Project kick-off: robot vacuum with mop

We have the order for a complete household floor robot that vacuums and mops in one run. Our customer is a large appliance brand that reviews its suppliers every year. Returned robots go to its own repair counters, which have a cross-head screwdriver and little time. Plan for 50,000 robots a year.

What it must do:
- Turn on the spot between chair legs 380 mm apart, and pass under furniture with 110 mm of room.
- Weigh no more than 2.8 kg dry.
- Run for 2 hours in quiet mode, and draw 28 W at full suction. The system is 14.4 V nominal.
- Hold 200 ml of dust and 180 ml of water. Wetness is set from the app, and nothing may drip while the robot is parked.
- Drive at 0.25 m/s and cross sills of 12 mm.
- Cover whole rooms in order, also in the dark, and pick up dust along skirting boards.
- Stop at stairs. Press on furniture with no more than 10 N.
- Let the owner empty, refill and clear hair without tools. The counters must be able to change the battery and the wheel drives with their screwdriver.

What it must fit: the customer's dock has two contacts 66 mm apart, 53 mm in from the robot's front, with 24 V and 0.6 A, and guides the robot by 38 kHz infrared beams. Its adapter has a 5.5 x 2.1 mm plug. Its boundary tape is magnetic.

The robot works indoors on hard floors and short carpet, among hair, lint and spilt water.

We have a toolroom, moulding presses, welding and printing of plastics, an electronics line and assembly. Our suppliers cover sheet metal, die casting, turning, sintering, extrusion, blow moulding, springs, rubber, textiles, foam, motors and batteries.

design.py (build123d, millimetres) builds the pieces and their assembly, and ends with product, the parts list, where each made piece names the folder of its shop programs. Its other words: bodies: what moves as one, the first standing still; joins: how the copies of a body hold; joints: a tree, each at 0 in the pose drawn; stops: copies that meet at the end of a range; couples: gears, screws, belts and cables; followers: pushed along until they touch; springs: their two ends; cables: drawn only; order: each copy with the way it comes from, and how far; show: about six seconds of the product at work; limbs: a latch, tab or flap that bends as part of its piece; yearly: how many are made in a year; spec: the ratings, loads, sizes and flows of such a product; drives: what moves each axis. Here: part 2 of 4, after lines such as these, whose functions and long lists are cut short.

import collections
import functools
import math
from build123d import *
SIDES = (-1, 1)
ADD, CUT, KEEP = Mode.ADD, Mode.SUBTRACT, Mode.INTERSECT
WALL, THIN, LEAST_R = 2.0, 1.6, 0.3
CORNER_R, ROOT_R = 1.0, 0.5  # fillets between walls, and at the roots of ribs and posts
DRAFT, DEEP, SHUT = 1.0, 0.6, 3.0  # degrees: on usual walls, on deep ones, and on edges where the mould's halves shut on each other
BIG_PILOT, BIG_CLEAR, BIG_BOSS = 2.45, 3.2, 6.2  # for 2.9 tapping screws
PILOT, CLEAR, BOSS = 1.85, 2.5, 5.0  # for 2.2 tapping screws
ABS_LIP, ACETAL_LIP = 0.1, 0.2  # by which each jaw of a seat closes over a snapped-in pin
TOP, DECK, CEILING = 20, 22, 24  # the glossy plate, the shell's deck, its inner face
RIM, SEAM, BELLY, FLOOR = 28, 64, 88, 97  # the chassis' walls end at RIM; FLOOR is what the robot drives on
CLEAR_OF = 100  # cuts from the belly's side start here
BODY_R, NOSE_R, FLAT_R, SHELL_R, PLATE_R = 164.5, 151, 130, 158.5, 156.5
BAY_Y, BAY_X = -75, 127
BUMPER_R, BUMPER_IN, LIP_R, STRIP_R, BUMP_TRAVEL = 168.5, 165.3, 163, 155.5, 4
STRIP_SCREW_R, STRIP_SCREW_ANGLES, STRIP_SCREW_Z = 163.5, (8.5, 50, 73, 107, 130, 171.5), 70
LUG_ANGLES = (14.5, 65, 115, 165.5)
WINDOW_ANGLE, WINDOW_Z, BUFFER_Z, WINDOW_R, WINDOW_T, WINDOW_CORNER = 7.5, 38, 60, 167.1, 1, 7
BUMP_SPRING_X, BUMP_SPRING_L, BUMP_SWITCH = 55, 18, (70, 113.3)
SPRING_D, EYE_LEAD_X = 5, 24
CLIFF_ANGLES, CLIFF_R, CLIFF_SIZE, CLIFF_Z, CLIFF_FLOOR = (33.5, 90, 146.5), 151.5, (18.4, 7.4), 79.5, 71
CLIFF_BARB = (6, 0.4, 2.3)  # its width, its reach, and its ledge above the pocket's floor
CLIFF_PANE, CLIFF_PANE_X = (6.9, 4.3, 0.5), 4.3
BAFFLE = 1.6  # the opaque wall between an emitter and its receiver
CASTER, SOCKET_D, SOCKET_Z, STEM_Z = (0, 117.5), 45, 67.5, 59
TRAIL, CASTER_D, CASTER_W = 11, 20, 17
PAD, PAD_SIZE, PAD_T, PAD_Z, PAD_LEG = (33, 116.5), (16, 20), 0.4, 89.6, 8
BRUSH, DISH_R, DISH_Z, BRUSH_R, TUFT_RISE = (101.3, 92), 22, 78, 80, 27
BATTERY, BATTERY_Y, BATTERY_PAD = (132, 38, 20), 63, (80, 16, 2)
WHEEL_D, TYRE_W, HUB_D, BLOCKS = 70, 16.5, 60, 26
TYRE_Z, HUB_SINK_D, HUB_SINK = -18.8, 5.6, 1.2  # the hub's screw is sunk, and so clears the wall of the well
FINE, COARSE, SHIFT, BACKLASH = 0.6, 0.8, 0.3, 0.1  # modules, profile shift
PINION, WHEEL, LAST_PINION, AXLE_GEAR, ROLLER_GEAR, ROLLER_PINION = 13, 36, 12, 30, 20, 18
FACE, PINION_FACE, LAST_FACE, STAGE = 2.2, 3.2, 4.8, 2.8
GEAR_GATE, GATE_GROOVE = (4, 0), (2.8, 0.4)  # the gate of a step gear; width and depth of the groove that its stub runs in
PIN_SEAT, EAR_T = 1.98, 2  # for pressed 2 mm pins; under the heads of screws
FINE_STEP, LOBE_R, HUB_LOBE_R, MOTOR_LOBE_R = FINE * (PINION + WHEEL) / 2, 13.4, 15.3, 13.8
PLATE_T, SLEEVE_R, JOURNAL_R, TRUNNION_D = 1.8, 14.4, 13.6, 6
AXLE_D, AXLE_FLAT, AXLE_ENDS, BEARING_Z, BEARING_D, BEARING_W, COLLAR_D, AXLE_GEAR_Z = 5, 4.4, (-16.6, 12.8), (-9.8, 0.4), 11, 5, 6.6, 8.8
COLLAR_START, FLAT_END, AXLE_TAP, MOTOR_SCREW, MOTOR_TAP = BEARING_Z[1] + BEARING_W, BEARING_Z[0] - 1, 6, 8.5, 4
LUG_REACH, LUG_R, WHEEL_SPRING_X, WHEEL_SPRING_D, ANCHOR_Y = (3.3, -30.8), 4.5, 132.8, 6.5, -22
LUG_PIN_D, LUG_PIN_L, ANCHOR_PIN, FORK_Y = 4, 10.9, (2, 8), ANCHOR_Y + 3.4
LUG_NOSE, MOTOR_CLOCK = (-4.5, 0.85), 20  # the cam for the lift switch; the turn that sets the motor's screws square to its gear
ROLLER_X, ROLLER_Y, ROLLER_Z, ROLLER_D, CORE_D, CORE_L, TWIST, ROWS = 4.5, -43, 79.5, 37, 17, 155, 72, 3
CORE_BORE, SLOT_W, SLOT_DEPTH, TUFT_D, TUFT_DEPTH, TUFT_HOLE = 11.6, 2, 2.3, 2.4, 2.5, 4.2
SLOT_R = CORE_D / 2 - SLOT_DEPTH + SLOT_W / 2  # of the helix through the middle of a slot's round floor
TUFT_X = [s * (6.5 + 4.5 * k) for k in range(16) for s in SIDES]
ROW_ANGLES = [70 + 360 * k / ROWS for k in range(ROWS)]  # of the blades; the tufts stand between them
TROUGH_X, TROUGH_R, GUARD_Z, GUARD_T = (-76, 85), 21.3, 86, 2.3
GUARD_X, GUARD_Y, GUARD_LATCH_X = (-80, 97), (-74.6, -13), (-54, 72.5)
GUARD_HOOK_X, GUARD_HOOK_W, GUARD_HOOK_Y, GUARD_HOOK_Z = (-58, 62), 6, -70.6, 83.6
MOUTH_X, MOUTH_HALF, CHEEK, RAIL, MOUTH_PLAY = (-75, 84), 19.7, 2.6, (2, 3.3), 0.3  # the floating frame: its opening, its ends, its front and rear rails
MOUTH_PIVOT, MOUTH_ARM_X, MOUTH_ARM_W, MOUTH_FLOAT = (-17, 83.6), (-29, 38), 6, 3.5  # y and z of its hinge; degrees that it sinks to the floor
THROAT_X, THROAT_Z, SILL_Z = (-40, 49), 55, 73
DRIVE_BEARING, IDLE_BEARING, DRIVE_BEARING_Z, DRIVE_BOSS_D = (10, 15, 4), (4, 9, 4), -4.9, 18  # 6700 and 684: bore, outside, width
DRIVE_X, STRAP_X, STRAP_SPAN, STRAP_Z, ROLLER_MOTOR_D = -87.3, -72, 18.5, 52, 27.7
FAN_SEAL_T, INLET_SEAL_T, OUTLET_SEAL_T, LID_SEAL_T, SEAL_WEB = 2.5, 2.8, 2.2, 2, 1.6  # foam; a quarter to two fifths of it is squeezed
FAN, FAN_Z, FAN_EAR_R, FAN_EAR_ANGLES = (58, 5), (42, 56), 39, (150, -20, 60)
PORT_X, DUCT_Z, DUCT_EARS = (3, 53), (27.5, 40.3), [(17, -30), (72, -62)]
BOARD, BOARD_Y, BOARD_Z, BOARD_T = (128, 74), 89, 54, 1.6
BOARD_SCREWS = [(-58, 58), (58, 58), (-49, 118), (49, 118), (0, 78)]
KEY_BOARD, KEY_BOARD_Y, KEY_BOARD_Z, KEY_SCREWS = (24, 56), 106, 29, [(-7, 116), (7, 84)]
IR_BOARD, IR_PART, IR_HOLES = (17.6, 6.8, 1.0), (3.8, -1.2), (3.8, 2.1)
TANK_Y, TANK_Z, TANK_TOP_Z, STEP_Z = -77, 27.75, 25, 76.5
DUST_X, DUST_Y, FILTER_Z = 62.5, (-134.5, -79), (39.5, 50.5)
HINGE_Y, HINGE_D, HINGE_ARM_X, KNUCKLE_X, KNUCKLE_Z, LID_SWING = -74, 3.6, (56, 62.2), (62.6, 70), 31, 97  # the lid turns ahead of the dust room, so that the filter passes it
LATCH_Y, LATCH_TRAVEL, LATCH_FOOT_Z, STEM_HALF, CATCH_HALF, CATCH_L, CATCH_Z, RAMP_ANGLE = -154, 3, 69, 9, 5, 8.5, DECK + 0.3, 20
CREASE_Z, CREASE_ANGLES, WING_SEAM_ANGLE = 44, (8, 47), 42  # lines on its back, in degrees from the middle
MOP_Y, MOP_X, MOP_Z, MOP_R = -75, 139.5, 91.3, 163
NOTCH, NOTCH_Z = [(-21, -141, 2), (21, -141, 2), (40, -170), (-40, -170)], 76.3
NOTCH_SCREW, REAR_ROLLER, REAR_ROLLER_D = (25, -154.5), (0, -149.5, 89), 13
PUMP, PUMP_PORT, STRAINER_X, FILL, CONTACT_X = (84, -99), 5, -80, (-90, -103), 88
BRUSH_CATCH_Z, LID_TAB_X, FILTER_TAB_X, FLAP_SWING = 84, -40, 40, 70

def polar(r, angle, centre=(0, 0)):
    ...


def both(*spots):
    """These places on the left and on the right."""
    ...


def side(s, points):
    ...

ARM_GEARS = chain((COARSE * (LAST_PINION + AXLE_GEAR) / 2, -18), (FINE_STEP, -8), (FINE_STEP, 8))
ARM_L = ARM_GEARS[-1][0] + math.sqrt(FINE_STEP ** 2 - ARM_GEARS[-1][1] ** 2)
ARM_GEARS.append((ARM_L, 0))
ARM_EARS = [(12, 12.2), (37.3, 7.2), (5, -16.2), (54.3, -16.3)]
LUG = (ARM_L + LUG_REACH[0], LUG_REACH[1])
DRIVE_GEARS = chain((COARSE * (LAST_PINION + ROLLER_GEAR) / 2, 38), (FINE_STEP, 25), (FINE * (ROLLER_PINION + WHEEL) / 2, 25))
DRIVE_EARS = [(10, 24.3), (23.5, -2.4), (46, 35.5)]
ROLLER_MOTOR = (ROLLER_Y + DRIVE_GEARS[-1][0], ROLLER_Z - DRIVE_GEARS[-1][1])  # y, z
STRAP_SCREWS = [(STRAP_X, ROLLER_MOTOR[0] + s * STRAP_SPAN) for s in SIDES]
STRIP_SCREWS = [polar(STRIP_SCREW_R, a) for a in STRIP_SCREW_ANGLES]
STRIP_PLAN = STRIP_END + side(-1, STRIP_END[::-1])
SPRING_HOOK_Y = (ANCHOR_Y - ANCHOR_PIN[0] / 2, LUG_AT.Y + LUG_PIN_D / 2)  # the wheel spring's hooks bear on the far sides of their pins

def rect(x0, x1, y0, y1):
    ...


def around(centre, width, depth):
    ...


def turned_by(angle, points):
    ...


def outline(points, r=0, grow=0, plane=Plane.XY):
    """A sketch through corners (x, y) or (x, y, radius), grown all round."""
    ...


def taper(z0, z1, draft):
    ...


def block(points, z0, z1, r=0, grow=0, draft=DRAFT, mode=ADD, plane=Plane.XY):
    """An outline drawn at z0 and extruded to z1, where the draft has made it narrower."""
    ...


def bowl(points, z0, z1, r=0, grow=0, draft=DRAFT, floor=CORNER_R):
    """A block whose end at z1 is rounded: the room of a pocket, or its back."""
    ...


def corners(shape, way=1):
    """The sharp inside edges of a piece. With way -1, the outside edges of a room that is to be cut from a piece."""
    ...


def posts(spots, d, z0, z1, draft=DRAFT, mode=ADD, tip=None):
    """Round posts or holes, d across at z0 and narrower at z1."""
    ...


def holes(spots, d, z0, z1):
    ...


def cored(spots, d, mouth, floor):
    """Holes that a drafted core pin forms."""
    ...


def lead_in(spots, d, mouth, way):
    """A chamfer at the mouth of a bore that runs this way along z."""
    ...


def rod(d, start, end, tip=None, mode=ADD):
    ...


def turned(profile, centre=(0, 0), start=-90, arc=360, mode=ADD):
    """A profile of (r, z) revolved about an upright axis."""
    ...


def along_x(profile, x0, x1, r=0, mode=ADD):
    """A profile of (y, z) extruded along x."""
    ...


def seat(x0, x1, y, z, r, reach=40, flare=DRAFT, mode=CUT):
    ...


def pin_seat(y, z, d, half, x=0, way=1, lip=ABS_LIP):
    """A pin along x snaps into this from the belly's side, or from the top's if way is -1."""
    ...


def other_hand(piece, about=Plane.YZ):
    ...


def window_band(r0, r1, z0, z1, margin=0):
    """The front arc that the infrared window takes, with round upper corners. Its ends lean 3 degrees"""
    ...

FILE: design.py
def make_bumper_window():
    return window_band(WINDOW_R + 0.1, WINDOW_R + 0.1 + WINDOW_T, WINDOW_Z, BUFFER_Z)


def make_buffer():
    with BuildPart() as buffer:
        turned([(WINDOW_R - 0.15, BUFFER_Z + 0.1), (BUMPER_R + 1, BUFFER_Z + 0.1, 1), (BUMPER_R + 1, SEAM - 0.1, 1), (WINDOW_R - 0.15, SEAM - 0.1)], start=WINDOW_ANGLE, arc=180 - 2 * WINDOW_ANGLE)
    return buffer.part


def strip_profile(w):
    return [(STRIP_R - 5 * w, SEAM - w), (BUMPER_R - w, SEAM - w), (BUMPER_R - 0.05 - w, SEAM + 1.6), (167 - w, 74.5 - w, 2.5 - w), (STRIP_R, 77.5 - w), *([(STRIP_R - 5 * w, 77.5 - w)] if w else [])]


def strip_body(w):
    """The bumper's lower strip as a solid, smaller by w."""
    with BuildPart() as part:
        turned(strip_profile(w), start=-5, arc=190)
        block(STRIP_PLAN, SEAM - 3, BELLY, grow=-w, mode=KEEP)
        for angle in LUG_ANGLES:  # ramps that lift the bumper over sills
            with BuildPart(mode=Mode.PRIVATE) as lug:
                block(turned_by(angle, rect(STRIP_R + 0.2, 165, -8.5, 8.5)), 72, 83 - w, 2.2, -w, 3)
                turned([(158, 85 - w), (168, 76 - w), (175, 90), (158, 90)], mode=CUT)
            add(lug.part)
    return part.part


def strip_notch(angle):
    shift = BUMP_TRAVEL / 2 * math.cos(math.radians(angle))
    return turned_by(angle, rect(150, 161.6, shift - 12 - abs(shift), shift + 12 + abs(shift)))


def make_bumper_strip():
    with BuildPart() as room:
        add(strip_body(THIN))
        posts(STRIP_SCREWS, 4.8, SEAM - 2, BELLY, -0.5, CUT)
        posts(STRIP_SCREWS, 7.4, STRIP_SCREW_Z - THIN, BELLY, -0.5, CUT)
    with BuildPart() as strip:
        add(strip_body(0))
        add(room.part, mode=CUT)
        for angle in CLIFF_ANGLES:
            block(strip_notch(angle), SEAM - 1, BELLY, 2, draft=0, mode=CUT)
        posts(STRIP_SCREWS, 4.6, STRIP_SCREW_Z, BELLY, -0.5, CUT)
        cored(STRIP_SCREWS, CLEAR + 0.1, STRIP_SCREW_Z + 0.5, SEAM - 0.5)
    return strip.part


# ---------------------------------------------------------------- gears and their cases; teeth and pins run in grease

def teeth(module, count, shift):
    """Sketch of an involute gear, 20 degrees, with one tooth on +x."""
    pressure = math.radians(20)
    pitch = module * count / 2
    base, tip, root = pitch * math.cos(pressure), pitch + module * (1 + shift), pitch - module * (1.25 - shift)
    foot = max(base, root)

    def point(r, tooth, flank):
        roll = math.acos(base / max(r, base))
        half = (math.pi / 2 + 2 * shift * math.tan(pressure) - BACKLASH) / count + math.tan(pressure) - pressure - math.tan(roll) + roll
        return polar(r, 360 * tooth / count + flank * math.degrees(half))

    edges = []
    for k in range(count):
        for flank in SIDES:
            edges.append(Edge.make_three_point_arc(*(point(r, k, flank) for r in (foot, (foot + tip) / 2, tip))))
            if foot > root + 0.05:
                edges.append(Edge.make_line(point(root, k, flank), point(foot, k, flank)))
        low = root if foot > root + 0.05 else foot
        edges += [Edge.make_line(point(tip, k, -1), point(tip, k, 1)), Edge.make_line(point(low, k, 1), point(low, k + 1, -1))]
    with BuildSketch() as sketch:
        make_face(edges)
    return sketch.sketch


def gear(module, count, shift, z0, z1):
    extrude(teeth(module, count, shift).moved(Pos(0, 0, z0)), z1 - z0, dir=(0, 0, 1))


def double_gear(module, count, face):
    with BuildPart() as part:
        gear(FINE, WHEEL, -SHIFT, 0, FACE)
        gear(module, count, SHIFT, FACE, FACE + face)
        posts([(0, 0)], 2.1, -0.1, FACE + face + 0.1, -DEEP, CUT)
    return part.part


def make_step_gear():
    return double_gear(FINE, PINION, PINION_FACE)


def make_last_step_gear():
    return double_gear(COARSE, LAST_PINION, LAST_FACE)


def motor_pinion(count, shaft):
    with BuildPart() as part:
        gear(FINE, count, SHIFT, 0, 2.7)
        holes([(0, 0)], shaft - 0.05, -1, 4)
        lead_in([(0, 0)], shaft - 0.05, 0, 1)
    return part.part


def make_wheel_pinion():
    return motor_pinion(PINION, 2)


def make_roller_pinion():
    return motor_pinion(ROLLER_PINION, 2.3)


def make_axle_gear():
    with BuildPart() as part:
        gear(COARSE, AXLE_GEAR, -SHIFT, 0, 4)
        turned(rect(4.6, 9, 2.2, 5), mode=CUT)
        holes([(0, 0)], AXLE_D - 0.08, -1, 5)
        lead_in([(0, 0)], AXLE_D - 0.08, 0, 1)
    return part.part


def make_roller_gear():
    """Its hub is pressed into a ball bearing, and is the roller's coupling."""
    r, low, high = DRIVE_BEARING[0] / 2 + 0.02, DRIVE_BEARING_Z, DRIVE_BEARING_Z + DRIVE_BEARING[2]
    with BuildPart() as part:
        gear(COARSE, ROLLER_GEAR, -SHIFT, 0.3, 4.3)
        turned([(0, -7.4), (4.2, -7.4), (4.25, low - 0.2), (r - 0.3, low - 0.2), (r - 0.02, low + 0.1), (r + 0.02, high), (r + 0.6, high), (r + 0.7, 0.4), (0, 0.4)])
        block(around((0, 0), 5.2, 5.2), -7.5, -1.5, 0.4, draft=0.5, mode=CUT)
        posts([(0, 0)], 7, 4.4, 0.4, mode=CUT)
    return part.part


def phases(centres, meshes):
    """The angle at which each gear of a train stands, from the output back to the motor, so that the teeth mesh."""
    angles = [0]
    for a, b, (driven, driver) in zip(centres, centres[1:], meshes):
        line = math.degrees(math.atan2(b[1] - a[1], b[0] - a[0]))
        angles.append((line + 180 - 180 / driver + (line - angles[-1]) * driven / driver) % 360)
    return angles


ARM_MESHES = [(AXLE_GEAR, LAST_PINION)] + [(WHEEL, PINION)] * 3
DRIVE_MESHES = [(ROLLER_GEAR, LAST_PINION), (WHEEL, PINION), (WHEEL, ROLLER_PINION)]
ARM_GEAR_Z = [AXLE_GEAR_Z, 0.3 + 2 * STAGE, 0.3 + STAGE, 0.3, 0.3]
ARM_PINS = [(-1, 16), (-1, 12), (-4.6, 12)]  # foot and length of each gear's pin
DRIVE_PIN = (-2.4, 14)
# Lobes of the covers: centre, radius, height of the room inside
ARM_LOBES = [(ARM_GEARS[0], HUB_LOBE_R, 13.1), (ARM_GEARS[1], 7.9, 13.15), (ARM_GEARS[1], LOBE_R, 8.75), (ARM_GEARS[2], 6.8, 8.8), (ARM_GEARS[2], LOBE_R, 5.9),
             (ARM_GEARS[3], 6.8, 5.95), (ARM_GEARS[3], LOBE_R, 3.3), (ARM_GEARS[4], MOTOR_LOBE_R, 3.3)]
DRIVE_LOBES = [(DRIVE_GEARS[0], 10.6, 4.6), (DRIVE_GEARS[1], LOBE_R, 10.6), (DRIVE_GEARS[2], LOBE_R, 10.6), (DRIVE_GEARS[3], MOTOR_LOBE_R, 10.6)]


def ear_pads(lobes, ears, z):
    """Each ear, tied to the lobe that is nearest."""
    for x, y in ears:
        centre = min(lobes, key=lambda lobe: math.dist(lobe[0], (x, y)) - lobe[1])[0]
        angle = math.degrees(math.atan2(centre[1] - y, centre[0] - x))
        block([(x + u, y + v, r) for u, v, r in turned_by(angle, [(-2.8, -2.8, 2.7), (5, -2.8, 0), (5, 2.8, 0), (-2.8, 2.8, 2.7)])], 0, z)


def case_plate(lobes, ears, thick):
    for centre, r in {centre: r for centre, r, _ in sorted(lobes, key=lambda lobe: lobe[1])}.items():
        posts([centre], 2 * r, 0, -thick, 0)
    ear_pads(lobes, ears, -thick)


def case_cover(lobes, ears):
    for centre, r, high in lobes:
        posts([centre], 2 * r, 0, round(high) + THIN, DEEP)
    ear_pads(lobes, ears, EAR_T)
    for centre, r, high in lobes:
        cored([centre], 2 * (r - THIN), -1, high)
    holes(ears, CLEAR, -1, 4)
    posts(ears, 4.6, EAR_T, 16, -DEEP, CUT)


def gate_groove(centre):
    """Clears the gate's stub of a gear that runs on the plate."""
    (r, _), (width, depth) = GEAR_GATE, GATE_GROOVE
    turned([(r - width / 2, 0), (r - width / 2 + depth, -depth), (r + width / 2 - depth, -depth), (r + width / 2, 0)], centre, mode=CUT)


def motor_holes(centre, across, boss, z0):
    holes([centre], boss + 0.1, z0, 1)
    holes([polar(MOTOR_SCREW, across + a, centre) for a in (0, 180)], BIG_CLEAR, z0, 1)


@functools.cache
def make_arm_plate_right():
    """The inner half of the gear case: bearing boss, dust disc, motor sleeve and the spring's lug."""
    pivot = ARM_GEARS[-1]
    with BuildPart() as plate:
        case_plate(ARM_LOBES, ARM_EARS, PLATE_T)
        posts([(0, 0)], HUB_D - 2, 0, -PLATE_T, 0)
        block([(LUG[0] - LUG_R, LUG[1] - LUG_R, LUG_R - 0.1), (LUG[0] + LUG_R, LUG[1] - LUG_R, LUG_R - 0.1), (ARM_L + 7, -12), (ARM_L - 2, -12)], 0, -4, draft=0.5)
        posts([LUG], LUG_PIN_D, 0, LUG_PIN_L, 0.5)
        posts([(LUG[0] + LUG_NOSE[0], LUG[1] + LUG_NOSE[1])], 4, 0, -4, 0.5)
        turned([(0, -PLATE_T), (SLEEVE_R, -PLATE_T), (SLEEVE_R - 0.15, -14), (JOURNAL_R, -14), (JOURNAL_R - 0.06, -19), (0, -19)], pivot)
        posts(ARM_GEARS[3:4], 4.6, -1, ARM_PINS[2][0] - 1, 0.5)
        cored([pivot], 24.9, -19.5, -PLATE_T)
        posts([(0, 0)], 15, -1, BEARING_Z[0], 0.5)
        posts([(0, 0)], 15, 0, BEARING_Z[1] + BEARING_W, 0.5)
        fillet(corners(plate.part).filter_by(lambda edge: edge.is_closed).filter_by_position(Axis.Z, -PLATE_T - 0.1, 0.1), CORNER_R - 0.2)  # the bearing boss, the sleeve's floor, the spring's pin
        posts(ARM_EARS, BOSS, -1, -4.5)
        for centre, z, (foot, _) in zip(ARM_GEARS[1:-1], ARM_GEAR_Z[1:], ARM_PINS):
            posts([centre], 4.6, -0.5, z - 0.15, 0.5)
            holes([centre], PIN_SEAT, foot, z)
        gate_groove(ARM_GEARS[3])
        cored([(0, 0)], 9, 8, -12)
        for z in BEARING_Z:  # seats of two 685 bearings
            holes([(0, 0)], BEARING_D - 0.04, z - (z < 0), z + BEARING_W + (z > 0))
        lead_in([(0, 0)], BEARING_D, BEARING_Z[0], 1)
        lead_in([(0, 0)], BEARING_D, COLLAR_START, -1)
        holes(ARM_EARS, PILOT, 0.5, -5)
        motor_holes(pivot, 90 + MOTOR_CLOCK, 6.5, -3)
    return plate.part


@functools.cache
def make_arm_cover_right():
    with BuildPart() as cover:
        posts([(0, 0)], 2 * HUB_LOBE_R + 1.6, 0, 7.5)  # the step round the axle's dome
        case_cover(ARM_LOBES, ARM_EARS)
        floors = [high for _, r, high in ARM_LOBES if r > 10]
        fillet([edge for edge in corners(cover.part).filter_by(Plane.XY) if round(edge.center().Z, 2) in floors], ROOT_R)
        posts([ARM_GEARS[-1]], TRUNNION_D, 4, 8.6, 0.5)
        cored([ARM_GEARS[-1]], 3, 3, 7)
        for (centre, _, high), pin in zip(ARM_LOBES[1:-1:2], ARM_PINS):  # blind seats shut the pins in
            posts([centre], 4.6, high + 0.5, sum(pin) + 1.1)
            holes([centre], 2.1, high - 1, sum(pin) + 0.1)
    return cover.part


def make_arm_plate_left():
    return other_hand(make_arm_plate_right(), Plane.XZ)


def make_arm_cover_left():
    return other_hand(make_arm_cover_right(), Plane.XZ)


def make_axle():
    low, high = AXLE_ENDS
    with BuildPart() as axle:
        r = AXLE_D / 2
        turned([(0, low), (r - 0.3, low), (r, low + 0.3), (r, COLLAR_START), (COLLAR_D / 2, COLLAR_START), (COLLAR_D / 2, AXLE_GEAR_Z), (r, AXLE_GEAR_Z), (r, high - 0.3), (r - 0.3, high), (0, high)])
        block(rect(AXLE_FLAT - r, 5, -5, 5), low - 1, FLAT_END, draft=0, mode=CUT)
        holes([(0, 0)], 2.5, low - 1, low + AXLE_TAP)  # M2.5
        holes([(0, 0)], 2.05, low, low + AXLE_TAP + 1)
    return axle.part


def make_wheel_hub():
    """A cup that opens toward the gear case. Its screw clamps it on the axle's end, so that the bearings keep their end play."""
    r, low, high, nose = HUB_D / 2, TYRE_Z, TYRE_Z + TYRE_W, BEARING_Z[0] - 0.2
    with BuildPart() as hub:
        turned([(0, low), (r - 0.2, low), (r, high), (r - WALL, high), (r - WALL - 0.2, low + 2.2), (4.6, low + 2.2), (4.5, nose - 0.5), (3.4, nose - 0.5), (3.4, nose), (0, nose)])
        for angle in range(30, 360, 60):
            block(turned_by(angle, rect(4, r - 1, -0.6, 0.6)), low + 2, low + 7)
        fillet(corners(hub.part).filter_by_position(Axis.Z, low, low + 6), CORNER_R - 0.2)
        with BuildPart(mode=CUT):  # the axle's seat with its flat
            posts([(0, 0)], AXLE_D + 0.14, AXLE_ENDS[0], 0, 0)
            block(rect(AXLE_FLAT - AXLE_D / 2 + 0.07, 5, -5, 5), low, FLAT_END - 0.2, draft=0, mode=CUT)
        holes([(0, 0)], 2.7, low - 1, 0)
        posts([(0, 0)], HUB_SINK_D, low, low + HUB_SINK, mode=CUT)
        lead_in([(0, 0)], AXLE_D + 0.14, nose, -1)
    return hub.part


def make_tyre():
    r, low, middle, high = HUB_D / 2, TYRE_Z, TYRE_Z + TYRE_W / 2, TYRE_Z + TYRE_W
    tread = WHEEL_D / 2 - 1.8
    with BuildPart() as tyre:
        turned([(r - 0.2, low), (tread - 0.4, low), (tread, middle), (tread - 0.4, high), (r, high)])
        for row, end in enumerate((low, high)):
            with BuildPart(mode=Mode.PRIVATE) as one:
                sections = [outline([(tread - 1, -3.1), (top, -2.1), (top, 2.1), (tread - 1, 3.1)], grow=-less, plane=Plane.XY.offset(z))
                            for z, top, less in ((middle, WHEEL_D / 2, 0), (end, WHEEL_D / 2 - 0.5, 0.1))]
                loft(sections, ruled=True)
            with PolarLocations(0, BLOCKS, row * 180 / BLOCKS):
                add(one.part)
    return tyre.part


def tube(d, wire, length):
    """A coil spring at its fitted length."""
    with BuildPart() as spring:
        turned(rect(d / 2 - wire, d / 2, 0, length))
    return spring.part


# Springs: outside diameter, wire, fitted length
WHEEL_SPRING = (WHEEL_SPRING_D, 0.8, SPRING_HOOK_Y[1] - SPRING_HOOK_Y[0])
BUMPER_SPRING = (SPRING_D, 0.45, BUMP_SPRING_L)
LATCH_SPRING = (SPRING_D, 0.45, 15.5)
KEY_SPRING = (10.4, 0.6, KEY_BOARD_Z - DECK)


def make_wheel_spring():
    return tube(*WHEEL_SPRING)


def make_bumper_spring():
    return tube(*BUMPER_SPRING)


def make_latch_spring():
    return tube(*LATCH_SPRING)


def make_key_spring():
    """The touch key's electrode, between its board and the top plate."""
    return tube(*KEY_SPRING)


def make_drive_plate():
    """The inner half of the roller's gear case; z points away from the roller, y to the top."""
    with BuildPart() as plate:
        case_plate(DRIVE_LOBES, DRIVE_EARS, WALL)
        posts([(0, 0)], DRIVE_BOSS_D, -1, -5)
        posts(DRIVE_EARS, BOSS, -1, -4.5)
        posts(DRIVE_GEARS[2:3], 4.6, -1, 4.55, 0.5)
        _, outside, width = DRIVE_BEARING
        holes([(0, 0)], outside - 1.4, 0.5, -5.5)
        holes([(0, 0)], outside - 0.04, DRIVE_BEARING_Z + width, -5.5)  # the seat of a 6700 bearing
        lead_in([(0, 0)], outside, -5, 1)
        posts(DRIVE_GEARS[1:3], 4.2, -1, DRIVE_PIN[0] - 1)
        holes(DRIVE_GEARS[1:3], PIN_SEAT, DRIVE_PIN[0], 6)
        holes(DRIVE_EARS, PILOT, 0.5, -5)
        motor_holes(DRIVE_GEARS[-1], 115, 10, -3)
    return plate.part


def make_drive_cover():
    with BuildPart() as cover:
        case_cover(DRIVE_LOBES, DRIVE_EARS)
        posts(DRIVE_GEARS[1:2], 4.6, 11, 7.45, 0.5)
        fillet(corners(cover.part).filter_by(Plane.XY).filter_by_position(Axis.Z, EAR_T + 1, 11), ROOT_R)
        holes(DRIVE_GEARS[1:3], 2.1, 7, sum(DRIVE_PIN) + 0.1)
    return cover.part


def make_motor_strap():
    y, z = ROLLER_MOTOR
    with BuildPart() as strap:
        seat(-4.5, 4.5, y, z, ROLLER_MOTOR_D / 2 + 1.8, mode=ADD)
        block(around((0, y), 8.4, 50), STRAP_Z - 0.1, 30, mode=KEEP)
        block(around((0, y), 8.4, 2 * STRAP_SPAN + 7), STRAP_Z - 0.1, STRAP_Z - 2.1, 2, draft=0)
        rod(ROLLER_MOTOR_D, (-6, y, z), (6, y, z), mode=CUT)
        holes([(0, at) for _, at in STRAP_SCREWS], CLEAR, 30, STRAP_Z)
    return strap.part


# ---------------------------------------------------------------- main roller; its own x is its axis

def roller_bore(s, beyond=20):
    """The drafted bore from beyond one end of the core to its middle web."""
    with BuildPart() as bore:
        rod(CORE_BORE + 2 * taper(0, beyond, 0.5), (s * (CORE_L / 2 + beyond), 0, 0), (s, 0, 0), CORE_BORE - 2 * taper(1, CORE_L / 2, 0.5))
    return bore.part


def twist_at(x):
    """The rows form a V: they lead at both ends, and so sweep the dirt to the middle."""
    return TWIST * (abs(x) / (CORE_L / 2) - 0.5)


def v_row(half, width, head):
    """A tongue with a round foot, led along the V. Its flanks lie along y; head gives the corners that close it, for each twist."""
    for s in SIDES:
        sections = []
        for x in (s * half * k / 6 for k in range(7)):
            (y, z), r = polar(SLOT_R, twist_at(x)), width / 2
            with BuildSketch(Plane.YZ.offset(x)) as section:
                with BuildLine():
                    ThreePointArc((y, z + r), (y - r, z), (y, z - r))
                    Polyline((y, z - r), *head(twist_at(x), z - r, z + r), (y, z + r))
                make_face()
            sections.append(section.sketch)
        loft(sections)


@functools.cache
def blade_slot():
    """Routed after moulding, since the three slots would need slanting slides"""
    with BuildPart() as slot:
        v_row(CORE_L / 2 + 0.5, SLOT_W, lambda twist, low, high: [(CORE_D, low), (CORE_D, high)])
    return slot.part


# Each tuft's place in the core: z points out along it, from the core's skin
TUFTS = [Location(Plane((x, *polar(CORE_D / 2, a)), x_dir=(1, 0, 0), z_dir=(0, *polar(1, a))))
         for row in ROW_ANGLES for x in TUFT_X for a in [row + 180 / ROWS + twist_at(x)]]


def roller_blank():
    """The core as moulded."""
    with BuildPart() as core:
        rod(CORE_D, (-CORE_L / 2, 0, 0), (CORE_L / 2, 0, 0))
        for s in SIDES:
            add(roller_bore(s), mode=CUT)
    return core.part


def make_roller_core():
    with BuildPart() as core:
        add(roller_blank())
        add([blade_slot().rotate(Axis.X, angle) for angle in ROW_ANGLES], mode=CUT)
        with Locations(*TUFTS):
            Cylinder(TUFT_D / 2, 2 * TUFT_HOLE, mode=CUT)
    return core.part


IDLE_X = 1.8  # from the core's end to the bearing block


def roller_plug():
    turned([(0, 0), (10, 0), (10, 1.4), (0, 1.4)])
    turned([(4, 0), (CORE_BORE / 2 - 0.02, 0), (CORE_BORE / 2 - 0.1, -8), (4.1, -8)])

def make_drive_plug():
    with BuildPart() as plug:
        roller_plug()
        posts([(0, 0)], 7.4, 1, 6.4)
        # two flats drive; the other two are tapered, so that the roller can be tilted in
        loft([outline(around((0, 0), *size), 0.5, plane=Plane.XY.offset(z)) for size, z in (((5.1, 5.3), 6), ((5, 4.3), 11.5))], ruled=True)
        posts([(0, 0)], 3.6, -1, 5, mode=CUT)
    return plug.part


def make_idle_plug():
    r, end = IDLE_BEARING[0] / 2 + 0.015, IDLE_X + IDLE_BEARING[2] + 0.6
    with BuildPart() as plug:
        roller_plug()
        turned([(0, 1), (r + 0.7, 1), (r + 0.7, IDLE_X), (r, IDLE_X), (r, end - 0.4), (r - 0.4, end), (0, end)])  # pressed into a 684 bearing
    return plug.part


def make_bearing_block():
    _, outside, width = IDLE_BEARING
    with BuildPart() as part:
        block(around((0, 0), 12.2, 12.2), 0, 7.6, 1.5, draft=0.5)
        holes([(0, 0)], outside - 0.06, -0.5, width)  # the seat of a 684 bearing
        cored([(0, 0)], outside - 1, width - 0.1, 6)
        lead_in([(0, 0)], outside, 0, 1)
    return part.part


def make_blade():
    """Its foot fills the core's slot, whose flanks take the bending; the glue there works in shear."""
    def head(twist, *flanks):
        low, high = ((math.sqrt((CORE_D / 2 + 0.6) ** 2 - z ** 2), z) for z in flanks)
        return [low, *turned_by(twist, [(ROLLER_D / 2, -0.5), (ROLLER_D / 2, 0.5)]), high]

    with BuildPart() as blade:
        v_row(CORE_L / 2 - 0.5, SLOT_W - 0.06, head)
        along_x(turned_by(twist_at(0), rect(10.3, 25, -8, 8)), -4.5, 4.5, mode=CUT)  # the mouth's bar passes here
    return blade.part


def make_roller_tuft():
    r = TUFT_D / 2 + 0.03
    with BuildPart() as tuft:
        turned([(0, -TUFT_DEPTH), (r, -TUFT_DEPTH), (r, 0.2), (2, (ROLLER_D - CORE_D) / 2 - 0.3), (0, (ROLLER_D - CORE_D) / 2 - 0.3)])
    return tuft.part


MOUTH_FRONT, MOUTH_REAR = ROLLER_Y + MOUTH_HALF, ROLLER_Y - MOUTH_HALF
FRAME = (MOUTH_X[0] - CHEEK, MOUTH_X[1] + CHEEK, MOUTH_REAR - RAIL[1], MOUTH_FRONT + RAIL[0])
RAMP_Y, RAMP_Z, SQUEEGEE_Z, BAR_Z = FRAME[2] - 0.5, 92.4, 91.4, 93
BAR_W, BAR_ARCH = 2.6, [(MOUTH_REAR - 1, GUARD_Z + 1.5), (ROLLER_Y - 11.5, BAR_Z - 2.4, 12), (ROLLER_Y + 4.5, BAR_Z - 2.4, 22), (MOUTH_FRONT + 1, GUARD_Z + 0.5)]
STOP_TAB_X, STOP_TAB_W, STOP_TAB_T = (-70, 79), 6, 1.1


def latch_flanks(x):
    """The width of a latch's spring. Its sides lean 3 degrees"""
    with BuildPart() as part:
        block(around((x, -12), 15.8, 20), GUARD_Z, 70, draft=SHUT)
        block(around((x, -12), 15.8, 20), GUARD_Z, FLOOR, draft=0.5)
    return part.part


def make_guard():
    top = GUARD_Z + GUARD_T
    with BuildPart() as guard:
        block(rect(*GUARD_X, *GUARD_Y), GUARD_Z, top, 1.5, draft=0)
        for x0, x1 in ((FRAME[1] + 0.5, GUARD_X[1] - 1.5), (GUARD_X[0] + 0.2, FRAME[0] - 0.5)):  # humps over the bearing block and the coupling
            with BuildPart():
                along_x([(-66, top - 1), (-56, top + 2.2, 12), (-30, top + 2.2, 12), (-20, top - 1)], x0, x1)
                block(rect(x0, x1, *GUARD_Y), top - 1, FLOOR, draft=2, mode=KEEP)
        for w, mode in ((0, ADD), (THIN, CUT)):  # the hollow ramp behind the squeegee
            with BuildPart(mode=mode):
                along_x([(GUARD_Y[0], GUARD_Z - w), (GUARD_Y[0], top + 0.6 - 1.1 * w), (RAMP_Y, RAMP_Z - 1.1 * w), (RAMP_Y, GUARD_Z - w)], *GUARD_X)
                block(rect(*FRAME[:2], GUARD_Y[0] + 0.1, RAMP_Y), GUARD_Z - 0.1, FLOOR, grow=-w, mode=KEEP)
        fillet(corners(guard.part).filter_by(Axis.X).filter_by_position(Axis.Y, GUARD_Y[0] + 1, RAMP_Y - 1), ROOT_R)
        block(rect(*FRAME[:2], RAMP_Y + MOUTH_PLAY + 0.05, FRAME[3]), 80, CLEAR_OF, grow=MOUTH_PLAY, draft=0, mode=CUT)
        block(rect(THROAT_X[0] + 0.6, THROAT_X[1] - 0.6, BAY_Y - 0.8, BAY_Y + 1.4), top - 0.5, SILL_Z, draft=0.5)  # the sill of the throat stands proud by the play of the guard
        block(around((TROUGH_X[1] + 4.5, ROLLER_Y), 3.6, 8), GUARD_Z, GUARD_Z - 0.3, draft=0)
        y, z = MOUTH_PIVOT
        for x in MOUTH_ARM_X:  # jaws for the two pins of the mouth's frame
            with BuildPart():
                for s in SIDES:
                    block(around((x + s * (MOUTH_ARM_W / 2 + 2.5), y), 4.4, 6.4), GUARD_Z + 0.5, z - 2.2)
                pin_seat(y, z, 2, 6.1, x, -1)
        for x in STOP_TAB_X:  # the frame's tabs ride in these notches
            block(around((x, RAMP_Y - 0.8), STOP_TAB_W + 1, 3), GUARD_Z - 1, GUARD_Z + STOP_TAB_T + taper(y, RAMP_Y - 1.2, MOUTH_FLOAT), draft=0, mode=CUT)
        y, z = GUARD_HOOK_Y, GUARD_HOOK_Z
        for x in GUARD_HOOK_X:  # hooks that hold the rear edge under the chassis' floor
            along_x([(y - 2.6, GUARD_Z), (y, GUARD_Z), (y, z), (y - 2.1, z), (y - 2.1, z - 1.4), (y + 1.4, z - 1.4), (y + 1.5, GUARD_Z), (RAMP_Y - 1, GUARD_Z), (RAMP_Y - 1, top + 2.2), (y - 2.6, top + 0.3)],
                    x - GUARD_HOOK_W / 2, x + GUARD_HOOK_W / 2)
        for x in GUARD_LATCH_X:  # latches: a U-spring with a finger tab and a barb
            block(rect(x - 8.6, x + 8.6, -17.4, -10), 80, CLEAR_OF, draft=0, mode=CUT)
            with BuildPart():
                along_x([(-17.7, top), (-17.5, 76.6, 2.5), (-11.1, 76.6, 2.5), (-10.9, top), (-6, top), (-6, top + 1.5), (-12.1, top + 1.5), (-12.3, 77.8, 1.3), (-16.3, 77.8, 1.3), (-16.5, top)], x - 9, x + 9)
                add(latch_flanks(x), mode=KEEP)
                along_x([(-11.3, 82.3), (-9.8, 82.3), (-9.8, 81.8), (-11.3, 78.8)], x - 3, x + 3)
                block(rect(x - 3.6, x + 3.6, -10.95, -8.4), top - 1, CLEAR_OF, draft=0, mode=CUT)
    return guard.part


def make_mouth_frame():
    """It floats: hinged at its front, it sinks by its own weight until the squeegee rides on the floor, and gives way to sills and rugs."""
    x0, x1, rear, front = FRAME
    low, lip, (y, z) = GUARD_Z, GUARD_Z + GUARD_T + 0.8, MOUTH_PIVOT
    with BuildPart() as frame:
        along_x([(front, low), (front - 0.1, lip), (ROLLER_Y + 5, BAR_Z, 25), (ROLLER_Y - 12, BAR_Z, 15), (MOUTH_REAR, SQUEEGEE_Z), (rear + 0.1, SQUEEGEE_Z), (rear, low)], -90, 95)
        block(rect(x0, x1, -80, 0), low, FLOOR, draft=2, mode=KEEP)
        block(rect(*MOUTH_X, MOUTH_REAR, MOUTH_FRONT), low - 0.1, FLOOR, draft=-DRAFT, mode=CUT)
        along_x([(MOUTH_FRONT + 1, lip), (ROLLER_Y + 5, BAR_Z, 25), (ROLLER_Y - 12, BAR_Z, 15), (MOUTH_REAR - 1, SQUEEGEE_Z - 0.4), *BAR_ARCH],
                ROLLER_X - BAR_W / 2, ROLLER_X + BAR_W / 2)  # the bar that keeps cords out
        for a, b in ((x0 + 1, MOUTH_X[0] + 11), (ROLLER_X - 6, ROLLER_X + 6), (MOUTH_X[1] - 11, x1 - 1)):  # pads on the front rail
            block(rect(a, b, MOUTH_FRONT - 0.9, front - 0.4), low, lip + 0.6, 0.6, draft=3)
        for x in MOUTH_ARM_X:  # each arm forks over its pin, and is shut in by the guard
            with BuildPart():
                along_x([(MOUTH_FRONT + 0.3, low), (MOUTH_FRONT + 0.4, z - 1.4), (y + 2.25, z - 1.4), (y + 2.3, z + 0.9), (y + 0.9, z + 2.25), (y - 2.5, z + 2.1), (front + 0.3, z + 1.8), (front, low)], x - 4, x + 4)
                block(around((x, y), MOUTH_ARM_W, 20), low, z - 2, mode=KEEP)
                seat(x - 4, x + 4, y, z, 1.08, -3)
        for x in STOP_TAB_X:
            block(rect(x - STOP_TAB_W / 2, x + STOP_TAB_W / 2, RAMP_Y - 1.2, rear + 1), low, low + STOP_TAB_T, draft=0)
    return frame.part


# A foot on the rear rail, and a thin lip that trails and folds: back from the mouth, and up from the rail
SQUEEGEE = [(MOUTH_REAR - y, SQUEEGEE_Z + z) for y, z in ((0.2, 0), (0.2, 1), (1.3, 3), (2.4, 3.9), (2.9, 3.4), (2, 2.6), (1.5, 1.1), (3.1, 0.9), (3.1, 0))]
SQUEEGEE_X = (MOUTH_X[0] - 2, MOUTH_X[1] + 2)


def make_squeegee():
    with BuildPart() as lip:
        along_x(SQUEEGEE, *SQUEEGEE_X)
    return lip.part


# ---------------------------------------------------------------- side brushes, caster, contacts, sensors

ARM_ANGLES, HUB_R, HUB_ARM_R, HUB_Z, TUFT_ROOT = (90, 210, 330), 13.7, 23.5, (DISH_Z + 1.5, 89), (14, 84.3)
HUB_RIM_Z, HUB_TIP_Z = 83, 91.8


def tuft_frame(angle):
    """x runs out along a tuft, from its root in the hub."""
    return Rot(0, 0, angle) * Pos(TUFT_ROOT[0], 0, TUFT_ROOT[1]) * Rot(0, -TUFT_RISE, 0)


def make_brush_hub():
    low, high = HUB_Z
    with BuildPart() as arm:
        block(rect(-4, 14, -3.5, 3.5), -1.6, 2.7, draft=3)
    with BuildPart() as channel:
        block(rect(-2.4, 15, -2.15, 2.15), -2.6, 1.45, draft=1)
    with BuildPart() as hub:
        turned([(0, low), (HUB_R, low), (HUB_R - 0.3, HUB_RIM_Z + 0.8, 2), (6, high), (0, high)])  # a cone, which rides over sills
        posts([polar(HUB_R - 1.4, a + 60 + b) for a in ARM_ANGLES for b in (-24, 0, 24)], 3.8, low, HUB_RIM_Z, 3)
        for angle in ARM_ANGLES:
            add(arm.part.moved(tuft_frame(angle)))
            block(turned_by(angle, rect(11.6, 14, -3.45, 3.45)), TUFT_ROOT[1], low)
        turned([(0, low - 1), (HUB_ARM_R, low - 1), (HUB_ARM_R - 0.2, HUB_TIP_Z - 0.6), (HUB_ARM_R - 1.8, HUB_TIP_Z), (0, HUB_TIP_Z)], mode=KEEP)
        turned([(4.4, low - 1), (HUB_R - 1.8, low - 1), (HUB_R - 2, HUB_RIM_Z - 0.2), (5.8, high - 2.2), (4.6, high - 2.2)], mode=CUT)
        turned(rect(3.2, 4.4, high - 0.4, high + 1), mode=CUT)
        for angle in ARM_ANGLES:
            add(channel.part.moved(tuft_frame(angle)), mode=CUT)
            block(turned_by(angle, rect(11, 15.5, -2.25, 2.25)), low - 1, TUFT_ROOT[1] - 0.1, mode=CUT)
        block(around((0, 0), 4.24, 4.24), low - 0.1, high - 2.2, draft=0.5, mode=CUT)  # the square socket, with two grooves that the split shaft's beads snap into
        for s in SIDES:
            along_x([(s * y, BRUSH_CATCH_Z + z) for y, z in ((2, -0.55), (2.3, -0.2), (2.3, 0.2), (2, 0.9))], -1.7, 1.7, mode=CUT)
    return hub.part


def make_tuft():
    """Nylon bristles in a crimped root: they arch over, and fan out into strands."""
    root, reach, droop = 11, BRUSH_R - 12, 11.5
    middle, strands = (root + reach) / 2, range(-2, 3)
    fan = [(0.3, -2.04), (root, -2.04), (middle, -2.9)]
    for k in strands:
        end = reach - 0.8 * abs(k)
        fan += [(end, 2.5 * k - 1), (end, 2.5 * k + 1), (middle + 6 * (k % 2), 1.25 * k + 0.6)]
    with BuildPart() as tuft:
        with BuildSketch(Plane.XZ):
            with BuildLine():
                Polyline((root + 2, 0.7), (root, 1.4), (0, 1.4), (0, -1.4), (root, -1.4), (root + 2, -0.7))
                for s in SIDES:
                    ThreePointArc((root + 2, 0.7 * s), (middle, 0.6 * s - droop / 4), (reach + 1, 0.5 * s - droop))
                Line((reach + 1, 0.5 - droop), (reach + 1, -0.5 - droop))
            make_face()
        extrude(amount=10, both=True)
        block(fan[:-1] + [(middle, 2.9), (root, 2.04), (0.3, 2.04)], -20, 5, draft=0, mode=KEEP)
    return tuft.part


def make_felt_washer():
    with BuildPart() as washer:
        turned(rect(3, 8, 0, 1.5))
    return washer.part


CASTER_Z = FLOOR - CASTER_D / 2
FORK_Z, STEM_HEAD_Z = SOCKET_Z + 0.1, 76


def make_caster_fork():
    def dome(w):
        turned([(0, 72 - w), (21.2 - w, 72 - w), (20.8 - w, 90.5 - w, 15 - w), (0, 90.5 - w)])

    def pocket(w):
        block(rect(-CASTER_W / 2 - 0.6, CASTER_W / 2 + 0.6, -26, 4), 92, STEM_HEAD_Z - w, 2, w, mode=CUT)

    with BuildPart() as room:
        dome(1.8)
        pocket(1.8)
        block(around((0, -TRAIL), 29, 6.6), 92, 82.5, mode=CUT)
    with BuildPart() as fork:
        dome(0)
        block(around((0, -TRAIL), 29, 8), 80, CASTER_Z + 2.6, 2, draft=3)
        add(room.part, mode=CUT)
        posts([(0, 0)], 8.4, STEM_HEAD_Z - 1, FORK_Z)
        pocket(0)
        pin_seat(-TRAIL, CASTER_Z, 3, 13.1, lip=ACETAL_LIP)
        holes([(0, 0)], 3.94, 60, 80)
        lead_in([(0, 0)], 3.94, STEM_HEAD_Z, -1)
    return fork.part


def make_caster_roller():
    half, r = CASTER_W / 2, CASTER_D / 2
    with BuildPart() as roller:
        with BuildSketch(Plane.XZ):
            with BuildLine():
                ThreePointArc((r - 1.2, -half), (r, 0), (r - 1.2, half))
                Polyline((r - 1.2, half), (1.65, half), (1.56, 0), (1.65, -half), (r - 1.2, -half))
            make_face()
        revolve(axis=Axis.Z)
        for s in SIDES:
            turned([(3.2, s * (half + 1)), (r - 2.6, s * (half + 1)), (r - 2.8, s), (3.4, s)], mode=CUT)
    return roller.part


STEM = dict(d=4, head=7, head_h=1.4, length=STEM_HEAD_Z - STEM_Z + 2.4, groove=3.2, groove_at=STEM_HEAD_Z - STEM_Z + 0.1, groove_w=0.7)


def make_caster_stem():
    r, groove, at, end = STEM["d"] / 2, STEM["groove"] / 2, -STEM["groove_at"], -STEM["length"]
    with BuildPart() as stem:
        turned([(0, STEM["head_h"]), (STEM["head"] / 2, STEM["head_h"], 0.4), (STEM["head"] / 2, 0), (r, 0), (r, at), (groove, at), (groove, at - STEM["groove_w"]), (r, at - STEM["groove_w"]),
                (r, end + 0.3), (r - 0.3, end), (0, end)])
    return stem.part


PAD_BEND, PAD_GRIP, PAD_TAB = 0.4, PAD_Z - BELLY + WALL, 2.6


def charging_pad(folded):
    """A plate with two legs; their ends are folded under the chassis' floor after fitting."""
    half, t, r = PAD_SIZE[1] / 2 - PAD_T, PAD_T, PAD_BEND
    straight = -PAD_GRIP - PAD_TAB + r - (r + t / 2) * math.pi / 2 + r
    inner = [(half, 0, r), (half, -PAD_GRIP, r), (half - PAD_TAB, -PAD_GRIP)] if folded else [(half, 0, r), (half, straight)]
    outer = [(half - PAD_TAB, -PAD_GRIP - t), (half + t, -PAD_GRIP - t, r + t), (half + t, t, r + t)] if folded else [(half + t, straight), (half + t, t, r + t)]
    with BuildPart() as pad:
        along_x(inner + outer + side(-1, (inner + outer)[::-1]), -PAD_LEG / 2, PAD_LEG / 2)
        block(around((0, 0), PAD_SIZE[0], PAD_SIZE[1] - 2 * (t + r)), 0, t, 1.5, draft=0)
    return pad.part


def make_charging_pad():
    return charging_pad(True)


CLIFF_FACE = CLIFF_Z - CLIFF_FLOOR - 0.5


def make_cliff_holder():
    """A black cap that snaps into its pocket, onto the sensor board: emitter and receiver each look down a shaft of their own."""
    low, half = IR_BOARD[2], CLIFF_SIZE[1] / 2
    width, reach, ledge = CLIFF_BARB
    with BuildPart() as cap:
        block(around((0, 0), *CLIFF_SIZE), low, CLIFF_FACE, 1, -0.03, -DEEP)
        along_x([(0.3 - half, low), (0.04 - half, low), (-half - reach, ledge - 0.3), (-half - reach, ledge), (0.3 - half, ledge)], -width / 2, width / 2)  # its barb
        for s in SIDES:
            block(side(s, rect(BAFFLE / 2, CLIFF_SIZE[0] / 2 - 1, 1 - half, half - 1)), low - 0.1, CLIFF_FACE - 1.5, 0.4, mode=CUT)
            block(around((s * CLIFF_PANE_X, 0), *CLIFF_PANE[:2]), low, CLIFF_FACE, 0.9, -0.5, 0, CUT)
            block(around((s * CLIFF_PANE_X, 0), *CLIFF_PANE[:2]), CLIFF_FACE - CLIFF_PANE[2], CLIFF_FACE + 1, 0.9, 0.05, 0, CUT)
    return cap.part


def make_cliff_window():
    """An infrared-clear pane for one shaft."""
    with BuildPart() as pane:
        block(around((0, 0), *CLIFF_PANE[:2]), 0, CLIFF_PANE[2], 0.9, draft=0)
    return pane.part


def bare_board(size, thick, corner, screws=()):
    with BuildPart() as board:
        block(around((0, 0), *size), 0, thick, corner, draft=0)
        if screws:
            holes(screws, 2.7, -1, 3)
    return board.part


# The two boards that face the top are drawn parts up, and are turned over about y in the robot.
MAIN_HOLES = [(-x, y - BOARD_Y) for x, y in BOARD_SCREWS]
KEY_HOLES = [(-x, y - KEY_BOARD_Y) for x, y in KEY_SCREWS]
BOARD_CORNER, SMALL_CORNER = 7, 1


def make_main_board():
    return bare_board(BOARD, BOARD_T, BOARD_CORNER, MAIN_HOLES)


def make_key_board():
    return bare_board(KEY_BOARD, BOARD_T, SMALL_CORNER, KEY_HOLES)


def make_infrared_board():
    return bare_board(IR_BOARD[:2], IR_BOARD[2], SMALL_CORNER)


# ---------------------------------------------------------------- suction duct

DUCT = [(PORT_X[0], BAY_Y - 0.65, 0), (PORT_X[1], BAY_Y - 0.65, 0), (PORT_X[1], -60, 20), (FAN[0] + 18, -15, 30), (FAN[0] + 18, FAN[1] + 18, 17),
        (FAN[0] - 18, FAN[1] + 18, 17), (FAN[0] - 18, -12, 30), (PORT_X[0], -52, 15)]


def make_duct():
    top, bottom = DUCT_Z
    with BuildPart() as duct:
        block(DUCT, top, bottom)
        for ear, root in zip(DUCT_EARS, ((28, -30), (PORT_X[1] - 1, -62))):
            block(rect(min(ear[0] - 3.5, root[0]), max(ear[0] + 3.5, root[0]), ear[1] - 3.5, ear[1] + 3.5), top, top + WALL, 2, draft=0)
        block([(x, y - 4, r) for x, y, r in DUCT[:2]] + DUCT[2:], top - 1, bottom - 1.8, grow=-THIN, draft=SHUT, mode=CUT)
        fillet(corners(duct.part).group_by(Axis.Z)[-1], THIN / 2)
        holes([FAN], 25, top, bottom + 1)
        holes(DUCT_EARS, CLEAR, top, bottom + 1)
    return duct.part


def make_duct_lid():
    with BuildPart() as lid:
        block(DUCT, DUCT_Z[0], DUCT_Z[0] - 1.8, draft=0)
        block([(x, y + 2, r) for x, y, r in DUCT[:2]] + DUCT[2:], DUCT_Z[0], DUCT_Z[0] + 1, grow=-THIN - 0.15, draft=0)
        block([(x, y - 4, r) for x, y, r in DUCT[:2]] + DUCT[2:], DUCT_Z[0], DUCT_Z[0] + 2, grow=-THIN - 1.35, draft=0, mode=CUT)
    return lid.part


def make_fan_seal():
    with BuildPart() as seal:
        turned(rect(13, 17, 0, FAN_SEAL_T))
    return seal.part


def gasket(size, web, thick):
    with BuildPart() as part:
        block(around((0, 0), *size), 0, thick, 1, web, 0)
        block(around((0, 0), *size), 0, thick, 1, draft=0, mode=CUT)
    return part.part


INLET, OUTLET = (THROAT_X[1] - THROAT_X[0] - 3, SILL_Z - THROAT_Z - 2), (PORT_X[1] - PORT_X[0] - 4, 10)
INLET_AT, OUTLET_AT = (sum(THROAT_X) / 2, (THROAT_Z + SILL_Z) / 2), (sum(PORT_X) / 2, 33.5)  # x, z
INLET_SEAL, INLET_WEB, OUTLET_WEB = (INLET[0] + 4, INLET[1] + 2.4), 3.2, 2.4  # both seals are narrow and soft, so that they load the latch with some 10 N only


def make_inlet_seal():
    return gasket(INLET_SEAL, INLET_WEB, INLET_SEAL_T)


def make_outlet_seal():
    return gasket(OUTLET, OUTLET_WEB, OUTLET_SEAL_T)


def make_inlet_flap():
    with BuildPart() as flap:
        block(around((0, 0), INLET[0] + 6, INLET[1] + 7), 0, 0.5, 2, draft=0)
    return flap.part


def make_exhaust_foam():
    """Deadens the fan's jet where it strikes the bay's wall."""
    with BuildPart() as foam:
        block(around((0, 0), 22, 24), 0, 8, 1, draft=0)
    return foam.part


def make_battery_pad():
    with BuildPart() as pad:
        block(around((0, 0), *BATTERY_PAD[:2]), 0, BATTERY_PAD[2], 2, draft=0)
    return pad.part


# ---------------------------------------------------------------- dust and water unit

TANK_PLAN = [(-111.2, TANK_Y, 3), (111.2, TANK_Y, 3), (BAY_X + 6.2, -120.3), (BAY_X + 6.2, -180), (-BAY_X - 6.2, -180), (-BAY_X - 6.2, -120.3)]
LATCH_ROOM = rect(-19.3, 19.3, -175, LATCH_Y + CATCH_L)
DIVIDER_HALF = [(2.8, LATCH_Y + CATCH_L + 0.6), (2.8, LATCH_Y + CATCH_L + 1.3), (0.65, LATCH_Y + CATCH_L + 1.3, 1.2), (0.65, DUST_Y[0] - WALL, 1.2), (2.8, DUST_Y[0] - WALL), (2.8, DUST_Y[0] - 1)]
DIVIDER = [(15 + x, *rest) for x, *rest in DIVIDER_HALF + side(-1, DIVIDER_HALF[::-1])]  # between the water and the pump's room, with its fillets
LATCH_FLOOR, LATCH_NUB = NOTCH_Z - 1.8 - WALL, 62
NOTCH_TIE = rect(-24.5, 24.5, DUST_Y[0] - 3 * WALL, DUST_Y[0] - 1)  # joins the notch's wall fully to the dust room's
PUMP_PORTS = [(PUMP[0], PUMP[1] + s * PUMP_PORT) for s in SIDES]  # suction, delivery
STRAINER = (STRAINER_X, PUMP_PORTS[0][1])


def notch(z, grow, floor):
    """The niche of the rear roller, grown all round, with its floor at z."""
    return bowl(NOTCH, MOP_Z + 1, z, grow=grow + taper(z, MOP_Z + 1, DRAFT), floor=floor)


def tank_body(w):
    with BuildPart() as part:
        turned([(0, TANK_Z - w), (BODY_R - w, TANK_Z - w), (BODY_R - 0.4 - w, SEAM), (MOP_R - w, STEP_Z - w), (160.4 - w, STEP_Z - w), (160.2 - w, BELLY - w), (0, BELLY - w)], start=180, arc=180)
        block([(x, y, *(r + w for r in corner)) for x, y, *corner in TANK_PLAN], TANK_Z - 3, CLEAR_OF, grow=-w, draft=DEEP, mode=KEEP)
        add(notch(NOTCH_Z - 1.8 - w, WALL + w, 0 if w else CORNER_R), mode=CUT)
    return part.part


def inlet_window():
    """The dust inlet, drafted toward the robot."""
    with BuildPart() as window:
        block(around(INLET_AT, *INLET), -TANK_Y - 17, -TANK_Y + 4, 2, 0.3, plane=Plane.XZ)
    return window.part


def tank_notches():
    """The latch's window, the air's outlet and the seat of the contacts. Their edges lean 3 degrees"""
    with BuildPart() as notches:
        block(rect(-16.3, 16.3, -168, -159), 59, TANK_Z - 1, draft=-SHUT)
        block(around((OUTLET_AT[0], TANK_Y - 1), OUTLET[0] - 0.8, 5), OUTLET_AT[1] + OUTLET[1] / 2, TANK_Z - 1, draft=-SHUT)
        block(around((CONTACT_X, TANK_Y - 1), 13.9, 5), RIM + 7, TANK_Z - 1, draft=-SHUT)
    return notches.part


def ease_room(room):
    fillet(corners(room.part, -1).filter_by_position(Axis.Z, RIM, BELLY), CORNER_R - 0.2)


def make_tank():
    """Water on the left, dust in the middle, the pump in a dry room on the right, the latch behind."""
    with BuildPart() as rooms:
        add(tank_body(WALL))
        block(rect(-DUST_X, DUST_X, DUST_Y[0], -60), TANK_Z - 3, BELLY, 3, 2, -0.5, CUT)
        ease_room(rooms)
        block(LATCH_ROOM, TANK_Z - 3, BELLY, 1, 1.3, -0.5, CUT)
        fillet(rooms.edges(Select.NEW).filter_by_position(Axis.Z, RIM, BELLY), ROOT_R)
        block(DIVIDER, TANK_Z - 3, BELLY, draft=-0.5, mode=CUT)
        block(NOTCH_TIE, LATCH_FLOOR, BELLY, draft=-DRAFT, mode=CUT)
        posts(both(NOTCH_SCREW), BOSS, 66, BELLY, -DRAFT, CUT)
        turned([(9.55, 78), (10.9, 78), (11.1, BELLY), (9.45, BELLY)], PUMP, mode=CUT)
        fillet(rooms.edges(Select.NEW).sort_by(SortBy.LENGTH)[-1], ROOT_R)
    with BuildPart() as dust:
        block(rect(-DUST_X, DUST_X, DUST_Y[0], -60), TANK_Z - 1, BELLY - WALL, 3, draft=0.5)
        add(tank_body(WALL), mode=KEEP)
        ease_room(dust)
        for s in SIDES:  # ribs that carry the filter
            for y in (-92, -121):
                block(side(s, rect(DUST_X - 3.5, DUST_X + 1, y - 0.6, y + 0.6)), FILTER_Z[1], BELLY, draft=-0.5, mode=CUT)
    with BuildPart() as latch:
        block(LATCH_ROOM, TANK_Z - 1, LATCH_FLOOR, 1, draft=0.5)
        add(tank_body(WALL), mode=KEEP)
        ease_room(latch)
        posts([(0, LATCH_Y)], 3.6, LATCH_FLOOR + 1, LATCH_NUB + LATCH_TRAVEL, mode=CUT)  # guides the spring and stops the latch
        for s in SIDES:  # the latch's runners slide on these ribs
            block(side(s, rect(15.6, 20, LATCH_Y + 1.4, LATCH_Y + 2.9)), 56, LATCH_FLOOR + 1, draft=-0.5, mode=CUT)
    with BuildPart() as tank:
        add(tank_body(0))
        for room in (rooms, dust, latch):
            add(room.part, mode=CUT)
        for s in SIDES:  # the lower halves of the lid's knuckles
            block(side(s, rect(*KNUCKLE_X, TANK_Y - 1, HINGE_Y + 3.4)), TANK_Z, KNUCKLE_Z)
        with BuildPart(mode=CUT):
            for s in SIDES:  # a shallow field on each side of the latch
                turned([(BODY_R + 1, CREASE_Z - 2), (BODY_R - 0.75, CREASE_Z + 0.8), (BODY_R - 1, 72), (BODY_R + 1, 72)],
                       start=270 + min(s * a for a in CREASE_ANGLES), arc=CREASE_ANGLES[1] - CREASE_ANGLES[0])
            add(tank_notches())
            add(inlet_window())
            posts(both(NOTCH_SCREW), PILOT, NOTCH_Z - 1, 67.5, 0)
            posts(PUMP_PORTS + [STRAINER], 3.6, BELLY - 3, BELLY + 1, 0)
            for s in SIDES:
                rod(HINGE_D, (s * HINGE_ARM_X[1], HINGE_Y, TANK_Z), (s * (KNUCKLE_X[1] - 2), HINGE_Y, TANK_Z))
    return tank.part
